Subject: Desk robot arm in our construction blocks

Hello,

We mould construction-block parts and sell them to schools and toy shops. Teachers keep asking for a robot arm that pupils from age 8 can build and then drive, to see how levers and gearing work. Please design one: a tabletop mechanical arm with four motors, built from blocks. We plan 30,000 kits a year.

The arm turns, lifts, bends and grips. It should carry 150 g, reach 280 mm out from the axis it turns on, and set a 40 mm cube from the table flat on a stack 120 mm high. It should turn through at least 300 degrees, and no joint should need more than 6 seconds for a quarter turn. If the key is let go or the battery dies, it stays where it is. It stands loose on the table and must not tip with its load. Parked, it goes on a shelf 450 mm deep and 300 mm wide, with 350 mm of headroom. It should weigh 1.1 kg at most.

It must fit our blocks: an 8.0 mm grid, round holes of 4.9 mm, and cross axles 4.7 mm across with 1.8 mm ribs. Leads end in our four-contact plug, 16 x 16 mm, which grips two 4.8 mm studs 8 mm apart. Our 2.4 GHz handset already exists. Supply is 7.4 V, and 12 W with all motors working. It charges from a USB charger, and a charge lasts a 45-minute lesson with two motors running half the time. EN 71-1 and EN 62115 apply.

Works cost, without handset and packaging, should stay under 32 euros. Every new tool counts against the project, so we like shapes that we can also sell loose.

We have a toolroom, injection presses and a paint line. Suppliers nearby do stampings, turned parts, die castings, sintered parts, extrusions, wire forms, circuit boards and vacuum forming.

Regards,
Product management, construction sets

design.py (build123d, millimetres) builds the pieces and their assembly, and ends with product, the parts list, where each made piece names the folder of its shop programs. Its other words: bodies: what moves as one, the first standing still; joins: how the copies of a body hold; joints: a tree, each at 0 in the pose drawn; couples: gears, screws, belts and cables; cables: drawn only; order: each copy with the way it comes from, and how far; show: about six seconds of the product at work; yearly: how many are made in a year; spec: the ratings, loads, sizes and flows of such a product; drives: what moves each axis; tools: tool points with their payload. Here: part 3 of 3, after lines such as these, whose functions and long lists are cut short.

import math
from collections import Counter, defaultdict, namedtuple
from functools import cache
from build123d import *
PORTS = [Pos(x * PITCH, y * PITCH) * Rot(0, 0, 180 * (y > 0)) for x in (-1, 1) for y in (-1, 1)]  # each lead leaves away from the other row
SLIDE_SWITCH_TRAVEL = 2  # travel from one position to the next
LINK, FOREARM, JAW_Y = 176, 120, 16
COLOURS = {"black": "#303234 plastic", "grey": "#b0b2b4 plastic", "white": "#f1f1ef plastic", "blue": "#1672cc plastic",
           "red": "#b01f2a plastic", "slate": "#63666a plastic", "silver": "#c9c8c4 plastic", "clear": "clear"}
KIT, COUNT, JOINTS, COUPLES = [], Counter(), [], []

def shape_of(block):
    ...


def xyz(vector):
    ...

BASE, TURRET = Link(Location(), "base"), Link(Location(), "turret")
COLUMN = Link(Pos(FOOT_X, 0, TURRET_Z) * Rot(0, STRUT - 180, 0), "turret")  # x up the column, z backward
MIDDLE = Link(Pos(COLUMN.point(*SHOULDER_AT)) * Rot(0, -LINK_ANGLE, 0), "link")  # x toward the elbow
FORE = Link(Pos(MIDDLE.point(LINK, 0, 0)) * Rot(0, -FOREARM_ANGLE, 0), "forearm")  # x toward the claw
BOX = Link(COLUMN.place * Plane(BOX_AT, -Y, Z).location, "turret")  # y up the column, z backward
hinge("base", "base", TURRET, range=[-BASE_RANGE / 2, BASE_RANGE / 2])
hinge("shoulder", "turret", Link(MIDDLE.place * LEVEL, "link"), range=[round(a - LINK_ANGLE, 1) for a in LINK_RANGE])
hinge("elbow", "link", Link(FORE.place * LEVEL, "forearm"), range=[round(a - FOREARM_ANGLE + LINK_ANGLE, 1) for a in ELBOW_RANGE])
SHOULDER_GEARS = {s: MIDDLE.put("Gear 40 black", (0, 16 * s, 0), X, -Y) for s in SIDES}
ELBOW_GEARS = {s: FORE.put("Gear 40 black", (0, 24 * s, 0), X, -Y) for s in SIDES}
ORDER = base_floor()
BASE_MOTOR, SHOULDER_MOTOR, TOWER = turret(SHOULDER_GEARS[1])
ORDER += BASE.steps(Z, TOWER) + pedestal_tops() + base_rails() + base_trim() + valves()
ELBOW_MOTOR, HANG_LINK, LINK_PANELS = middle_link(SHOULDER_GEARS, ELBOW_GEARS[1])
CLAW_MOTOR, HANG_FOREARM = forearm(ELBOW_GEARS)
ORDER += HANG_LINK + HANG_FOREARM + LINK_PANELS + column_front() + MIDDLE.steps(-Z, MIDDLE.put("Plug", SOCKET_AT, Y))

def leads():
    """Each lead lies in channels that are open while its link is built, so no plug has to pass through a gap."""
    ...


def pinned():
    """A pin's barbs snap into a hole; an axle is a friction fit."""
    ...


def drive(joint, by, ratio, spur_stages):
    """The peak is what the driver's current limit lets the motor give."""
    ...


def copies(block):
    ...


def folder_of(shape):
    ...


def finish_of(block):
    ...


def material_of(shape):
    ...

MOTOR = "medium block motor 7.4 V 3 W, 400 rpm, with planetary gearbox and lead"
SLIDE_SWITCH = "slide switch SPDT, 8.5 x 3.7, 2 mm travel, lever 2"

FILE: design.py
BOUGHT = {
    "Motor case": {"bought": MOTOR, "finish": "#b7b9bc plastic", "grams": 29},
    "Motor output": {"bought": MOTOR, "finish": "#d9731e plastic", "grams": 1},
    "Plug": {"bought": "four-way block plug 16 x 16, 2 A", "finish": COLOURS["slate"], "material": "ABS", "grams": 2},
    "Socket": {"bought": "four-way block socket 16 x 16, 2 A, of an extension lead", "finish": COLOURS["slate"], "material": "ABS", "grams": 2},
    "Port": {"bought": "four-way block socket 16 x 16, 2 A, with solder pins", "finish": COLOURS["slate"], "material": "ABS", "grams": 1},
    "Slide switch body": {"bought": SLIDE_SWITCH, "material": "zinc steel", "finish": "zinc steel", "grams": 0.24},
    "Slide switch lever": {"bought": SLIDE_SWITCH, "material": "acetal (POM)", "finish": "black plastic", "grams": 0.04},
    "Charging socket": {"bought": "upright USB Type-C receptacle, 5 V 0.5 A", "material": "stainless steel 304", "finish": "stainless steel", "grams": 0.6},
    "Battery pack": {"bought": "lithium pack 7.4 V 500 mAh 10 C, two pouch cells 702530 with protection board, middle tap and thermistor", "finish": "#2a5fb0 plastic", "grams": 24},
    "Foam pad": {"bought": "double-sided foam tape 25 x 20 x 0.5", "material": "foam", "finish": "white foam", "grams": 0.1},
    "Screw": {"bought": "TAPPING 2.2x9.5"},
    "Control board": {"folder": "control_board", "material": "FR4", "finish": "green plastic"},
}

if __name__ == "__main__":
    assembly = Compound(children=[
        *copies("Axle 2 black"),  # Axle 2 black
        *copies("Axle 2 red"),  # Axle 2 red
        *copies("Axle 3 black"),  # Axle 3 black
        *copies("Axle 3 blue"),  # Axle 3 blue
        *copies("Axle 3 grey"),  # Axle 3 grey
        *copies("Axle 4 black"),  # Axle 4 black
        *copies("Axle 5 black"),  # Axle 5 black
        *copies("Axle 5 grey"),  # Axle 5 grey
        *copies("Axle 6 black"),  # Axle 6 black
        *copies("Axle 7 black"),  # Axle 7 black
        *copies("Axle 7 grey"),  # Axle 7 grey
        *copies("Axle 9 black"),  # Axle 9 black
        *copies("Axle 9 grey"),  # Axle 9 grey
        *copies("Axle 10 black"),  # Axle 10 black
        *copies("Axle 10 grey"),  # Axle 10 grey
        *copies("Axle hub grey"),  # Axle hub grey
        *copies("Axle hub slate"),  # Axle hub slate
        *copies("Axle pin black"),  # Axle pin black
        *copies("Axle pin blue"),  # Axle pin blue
        *copies("Axle pin grey"),  # Axle pin grey
        *copies("Axle pin red"),  # Axle pin red
        *copies("Battery case slate"),  # Battery case slate
        *copies("Battery lid slate"),  # Battery lid slate
        *copies("Battery pack"),  # Battery pack
        *copies("Beam 1 black"),  # Beam 1 black
        *copies("Beam 1 silver"),  # Beam 1 silver
        *copies("Beam 2 black"),  # Beam 2 black
        *copies("Beam 2 grey"),  # Beam 2 grey
        *copies("Beam 2 silver"),  # Beam 2 silver
        *copies("Beam 2 white"),  # Beam 2 white
        *copies("Beam 3 black"),  # Beam 3 black
        *copies("Beam 3 grey"),  # Beam 3 grey
        *copies("Beam 3 white"),  # Beam 3 white
        *copies("Beam 5 black"),  # Beam 5 black
        *copies("Beam 5 grey"),  # Beam 5 grey
        *copies("Beam 6 black"),  # Beam 6 black
        *copies("Beam 7 black"),  # Beam 7 black
        *copies("Beam 7 white"),  # Beam 7 white
        *copies("Beam 9 black"),  # Beam 9 black
        *copies("Beam 15 black"),  # Beam 15 black
        *copies("Bush black"),  # Bush black
        *copies("Bush grey"),  # Bush grey
        *copies("Bush white"),  # Bush white
        *copies("Charging socket"),  # Charging socket
        *copies("Control board"),  # Control board
        *copies("Corner grey"),  # Corner grey
        *copies("Cross beam 3 grey"),  # Cross beam 3 grey
        *copies("Cross beam 5 black"),  # Cross beam 5 black
        *copies("Cross beam 5 grey"),  # Cross beam 5 grey
        *copies("Cross beam 7 black"),  # Cross beam 7 black
        *copies("Cross beam 7 white"),  # Cross beam 7 white
        *copies("Cross beam 11 black"),  # Cross beam 11 black
        *copies("Cross beam 15 black"),  # Cross beam 15 black
        *copies("Crown 12 silver"),  # Crown 12 silver
        *copies("Crown 20 silver"),  # Crown 20 silver
        *copies("Deck black"),  # Deck black
        *copies("Disc grey"),  # Disc grey
        *copies("End connector black"),  # End connector black
        *copies("End connector grey"),  # End connector grey
        *copies("Eye axle black"),  # Eye axle black
        *copies("Eye axle grey"),  # Eye axle grey
        *copies("Eye pin black"),  # Eye pin black
        *copies("Eye pin white"),  # Eye pin white
        *copies("Fairing left silver"),  # Fairing left silver
        *copies("Fairing right silver"),  # Fairing right silver
        *copies("Fin left silver"),  # Fin left silver
        *copies("Fin right silver"),  # Fin right silver
        *copies("Flat panel grey"),  # Flat panel grey
        *copies("Flat panel white"),  # Flat panel white
        *copies("Foam pad"),  # Foam pad
        *copies("Frame 7 black"),  # Frame 7 black
        *copies("Frame 7 grey"),  # Frame 7 grey
        *copies("Frame 11 black"),  # Frame 11 black
        *copies("Gear 8 black"),  # Gear 8 black
        *copies("Gear 12 black"),  # Gear 12 black
        *copies("Gear 12 silver"),  # Gear 12 silver
        *copies("Gear 16 black"),  # Gear 16 black
        *copies("Gear 16 wide slate"),  # Gear 16 wide slate
        *copies("Gear 20 black"),  # Gear 20 black
        *copies("Gear 24 black"),  # Gear 24 black
        *copies("Gear 24 offset white"),  # Gear 24 offset white
        *copies("Gear 24 slate"),  # Gear 24 slate
        *copies("Gear 24 white"),  # Gear 24 white
        *copies("Gear 24 wide black"),  # Gear 24 wide black
        *copies("Gear 40 black"),  # Gear 40 black
        *copies("Grille grey"),  # Grille grey
        *copies("Half bush black"),  # Half bush black
        *copies("Half bush grey"),  # Half bush grey
        *copies("Head fin silver"),  # Head fin silver
        *copies("Hose silver"),  # Hose silver
        *copies("Jaw beam black"),  # Jaw beam black
        *copies("Joiner 2 grey"),  # Joiner 2 grey
        *copies("Joiner 3 black"),  # Joiner 3 black
        *copies("Joiner 3 grey"),  # Joiner 3 grey
        *copies("L beam black"),  # L beam black
        *copies("L beam grey"),  # L beam grey
        *copies("Line connector grey"),  # Line connector grey
        *copies("Long axle pin black"),  # Long axle pin black
        *copies("Long axle pin blue"),  # Long axle pin blue
        *copies("Long axle pin grey"),  # Long axle pin grey
        *copies("Long axle pin white"),  # Long axle pin white
        *copies("Long pin black"),  # Long pin black
        *copies("Long pin blue"),  # Long pin blue
        *copies("Motor case"),  # Motor case
        *copies("Motor output"),  # Motor output
        *copies("Nose tile silver"),  # Nose tile silver
        *copies("Offset block black"),  # Offset block black
        *copies("Oval cover grey"),  # Oval cover grey
        *copies("Panel 7 white"),  # Panel 7 white
        *copies("Panel 11 white"),  # Panel 11 white
        *copies("Panel end silver"),  # Panel end silver
        *copies("Panel end white"),  # Panel end white
        *copies("Pin black"),  # Pin black
        *copies("Pin block grey"),  # Pin block grey
        *copies("Pin blue"),  # Pin blue
        *copies("Pin silver"),  # Pin silver
        *copies("Pin white"),  # Pin white
        *copies("Pipe elbow black"),  # Pipe elbow black
        *copies("Pipe elbow silver"),  # Pipe elbow silver
        *copies("Placard tile white"),  # Placard tile white
        *copies("Plate black"),  # Plate black
        *copies("Plug"),  # Plug
        *copies("Port"),  # Port
        *copies("Ring quarter black"),  # Ring quarter black
        *copies("Screw"),  # Screw
        *copies("Slide switch body"),  # Slide switch body
        *copies("Slide switch lever"),  # Slide switch lever
        *copies("Socket"),  # Socket
        *copies("Square block black"),  # Square block black
        *copies("Stop beam black"),  # Stop beam black
        *copies("Strut white"),  # Strut white
        *copies("Switch slider clear"),  # Switch slider clear
        *copies("Tap grey"),  # Tap grey
        *copies("Thin beam 2 black"),  # Thin beam 2 black
        *copies("Thin beam 2 grey"),  # Thin beam 2 grey
        *copies("Thin beam 5 black"),  # Thin beam 5 black
        *copies("Tie beam black"),  # Tie beam black
        *copies("Turntable hub black"),  # Turntable hub black
        *copies("Turntable retainer grey"),  # Turntable retainer grey
        *copies("Turntable ring grey"),  # Turntable ring grey
        *copies("Worm black"),  # Worm black
        *copies("Worm block black"),  # Worm block black
    ])

product = {
    "name": "Building-block mechanical arm",
    "yearly": 30000,
    "pieces": {block: BOUGHT.get(block) or {"folder": folder_of(shape_of(block)), "material": material_of(shape_of(block)), "finish": finish_of(block)}
               for block in dict.fromkeys(copy.block for copy in KIT)},
    "bodies": {body: [copy.name for copy in KIT if copy.body == body] for body in ["base"] + [joint["moves"] for joint in JOINTS]},
    "joins": pinned() + [["Turntable retainer grey-1", "Turntable ring grey-1", "snap"], ["Foam pad-1", "Battery case slate-1", "glue"], ["Battery pack-1", "Foam pad-1", "glue"],
                         *[[f"Plug-{k + 1}", f"Port-{k + 1}", "press"] for k in range(len(PORTS))], ["Plug-5", "Socket-1", "press"], ["Switch slider clear-1", "Slide switch lever-1", "press"],
                         *[[copy.name, "Control board-1", "solder"] for copy in KIT if copy.block in ("Port", "Slide switch body", "Charging socket")]],
    # The axes have no position sensors: the user lets go of the key at the ends of these ranges. Past them, or on the table, an axis stalls at its current limit, which its train bears
    "joints": JOINTS,
    "couples": COUPLES,
    # At its limit the claw squeezes with 3.4 N a jaw: at a friction of 0.3 that holds 2 N, against the 1.5 N of the rated load; the worm then keeps the grip
    "drives": [drive("base", BASE_MOTOR, 72, 2), drive("shoulder", SHOULDER_MOTOR, 120, 2), drive("elbow", ELBOW_MOTOR, 80, 2), drive("claw", CLAW_MOTOR, 24, 0)],
    "tools": [{"on": "Frame 7 grey-1", "at": xyz(FORE.point(FOREARM + 80, 0, 0)), "payload_kg": 0.15}],
    # Supply: one rail of 7.4 V, 2.3 A at most, from the lithium pack by 0.25 mm2 wires to the board; there a resettable fuse of 3 A and the power switch,
    # which cuts all four outputs and is the stop; a regulator makes 3.3 V, 20 mA, for the 2.4 GHz controller and the green lamp.
    # Charging: 5 V, 0.5 A, from the USB socket through a two-cell boost charger, which reads the thermistor, balances the cells and lights the red lamp.
    # The radio handset is a controller in a case of its own, and is left out. No brakes or sensors: the worms hold the pose.
    # Each motor takes 0.4 A from a bridge driver with dead time, thermal cut-out and current limit; the controller reads the currents, and ends a stall after half a second.
    # Base motor: driver U3 B, 0.47 A, a lower port, by its own lead.    Shoulder motor: driver U4 A, 0.56 A, the other lower port, by its own lead down the column's back.
    # Elbow motor: driver U4 B, 0.47 A, an upper port, by its own lead, with a service loop at the shoulder's axle.
    # Claw motor: driver U3 A, 0.74 A, the other upper port, by its own lead over the elbow's axle to the plug under the link, then the extension lead, with the same loop.
    "cables": leads(),
    "spec": {"grams": 950, "size": [401, 264, 298], "volts": 7.4, "watts": 12},
    "order": ORDER,
    "show": [
        {"move": {"switch": SLIDE_SWITCH_TRAVEL}, "seconds": 0.3},
        {"move": {"base": -50, "shoulder": -5, "elbow": -10, "claw": 25}, "seconds": 1.3},
        {"move": {"shoulder": -22}, "seconds": 0.8},
        {"move": {"claw": -20}, "seconds": 0.7},
        {"move": {"base": 40, "shoulder": 30, "elbow": 30}, "seconds": 1.6},
        {"move": {"base": 130, "shoulder": -15, "elbow": -20}, "seconds": 1.4},
        {"move": {"claw": 35}, "seconds": 0.6},
        {"move": {"base": 0, "shoulder": 0, "elbow": 0, "claw": 0}, "seconds": 1.4}],
}
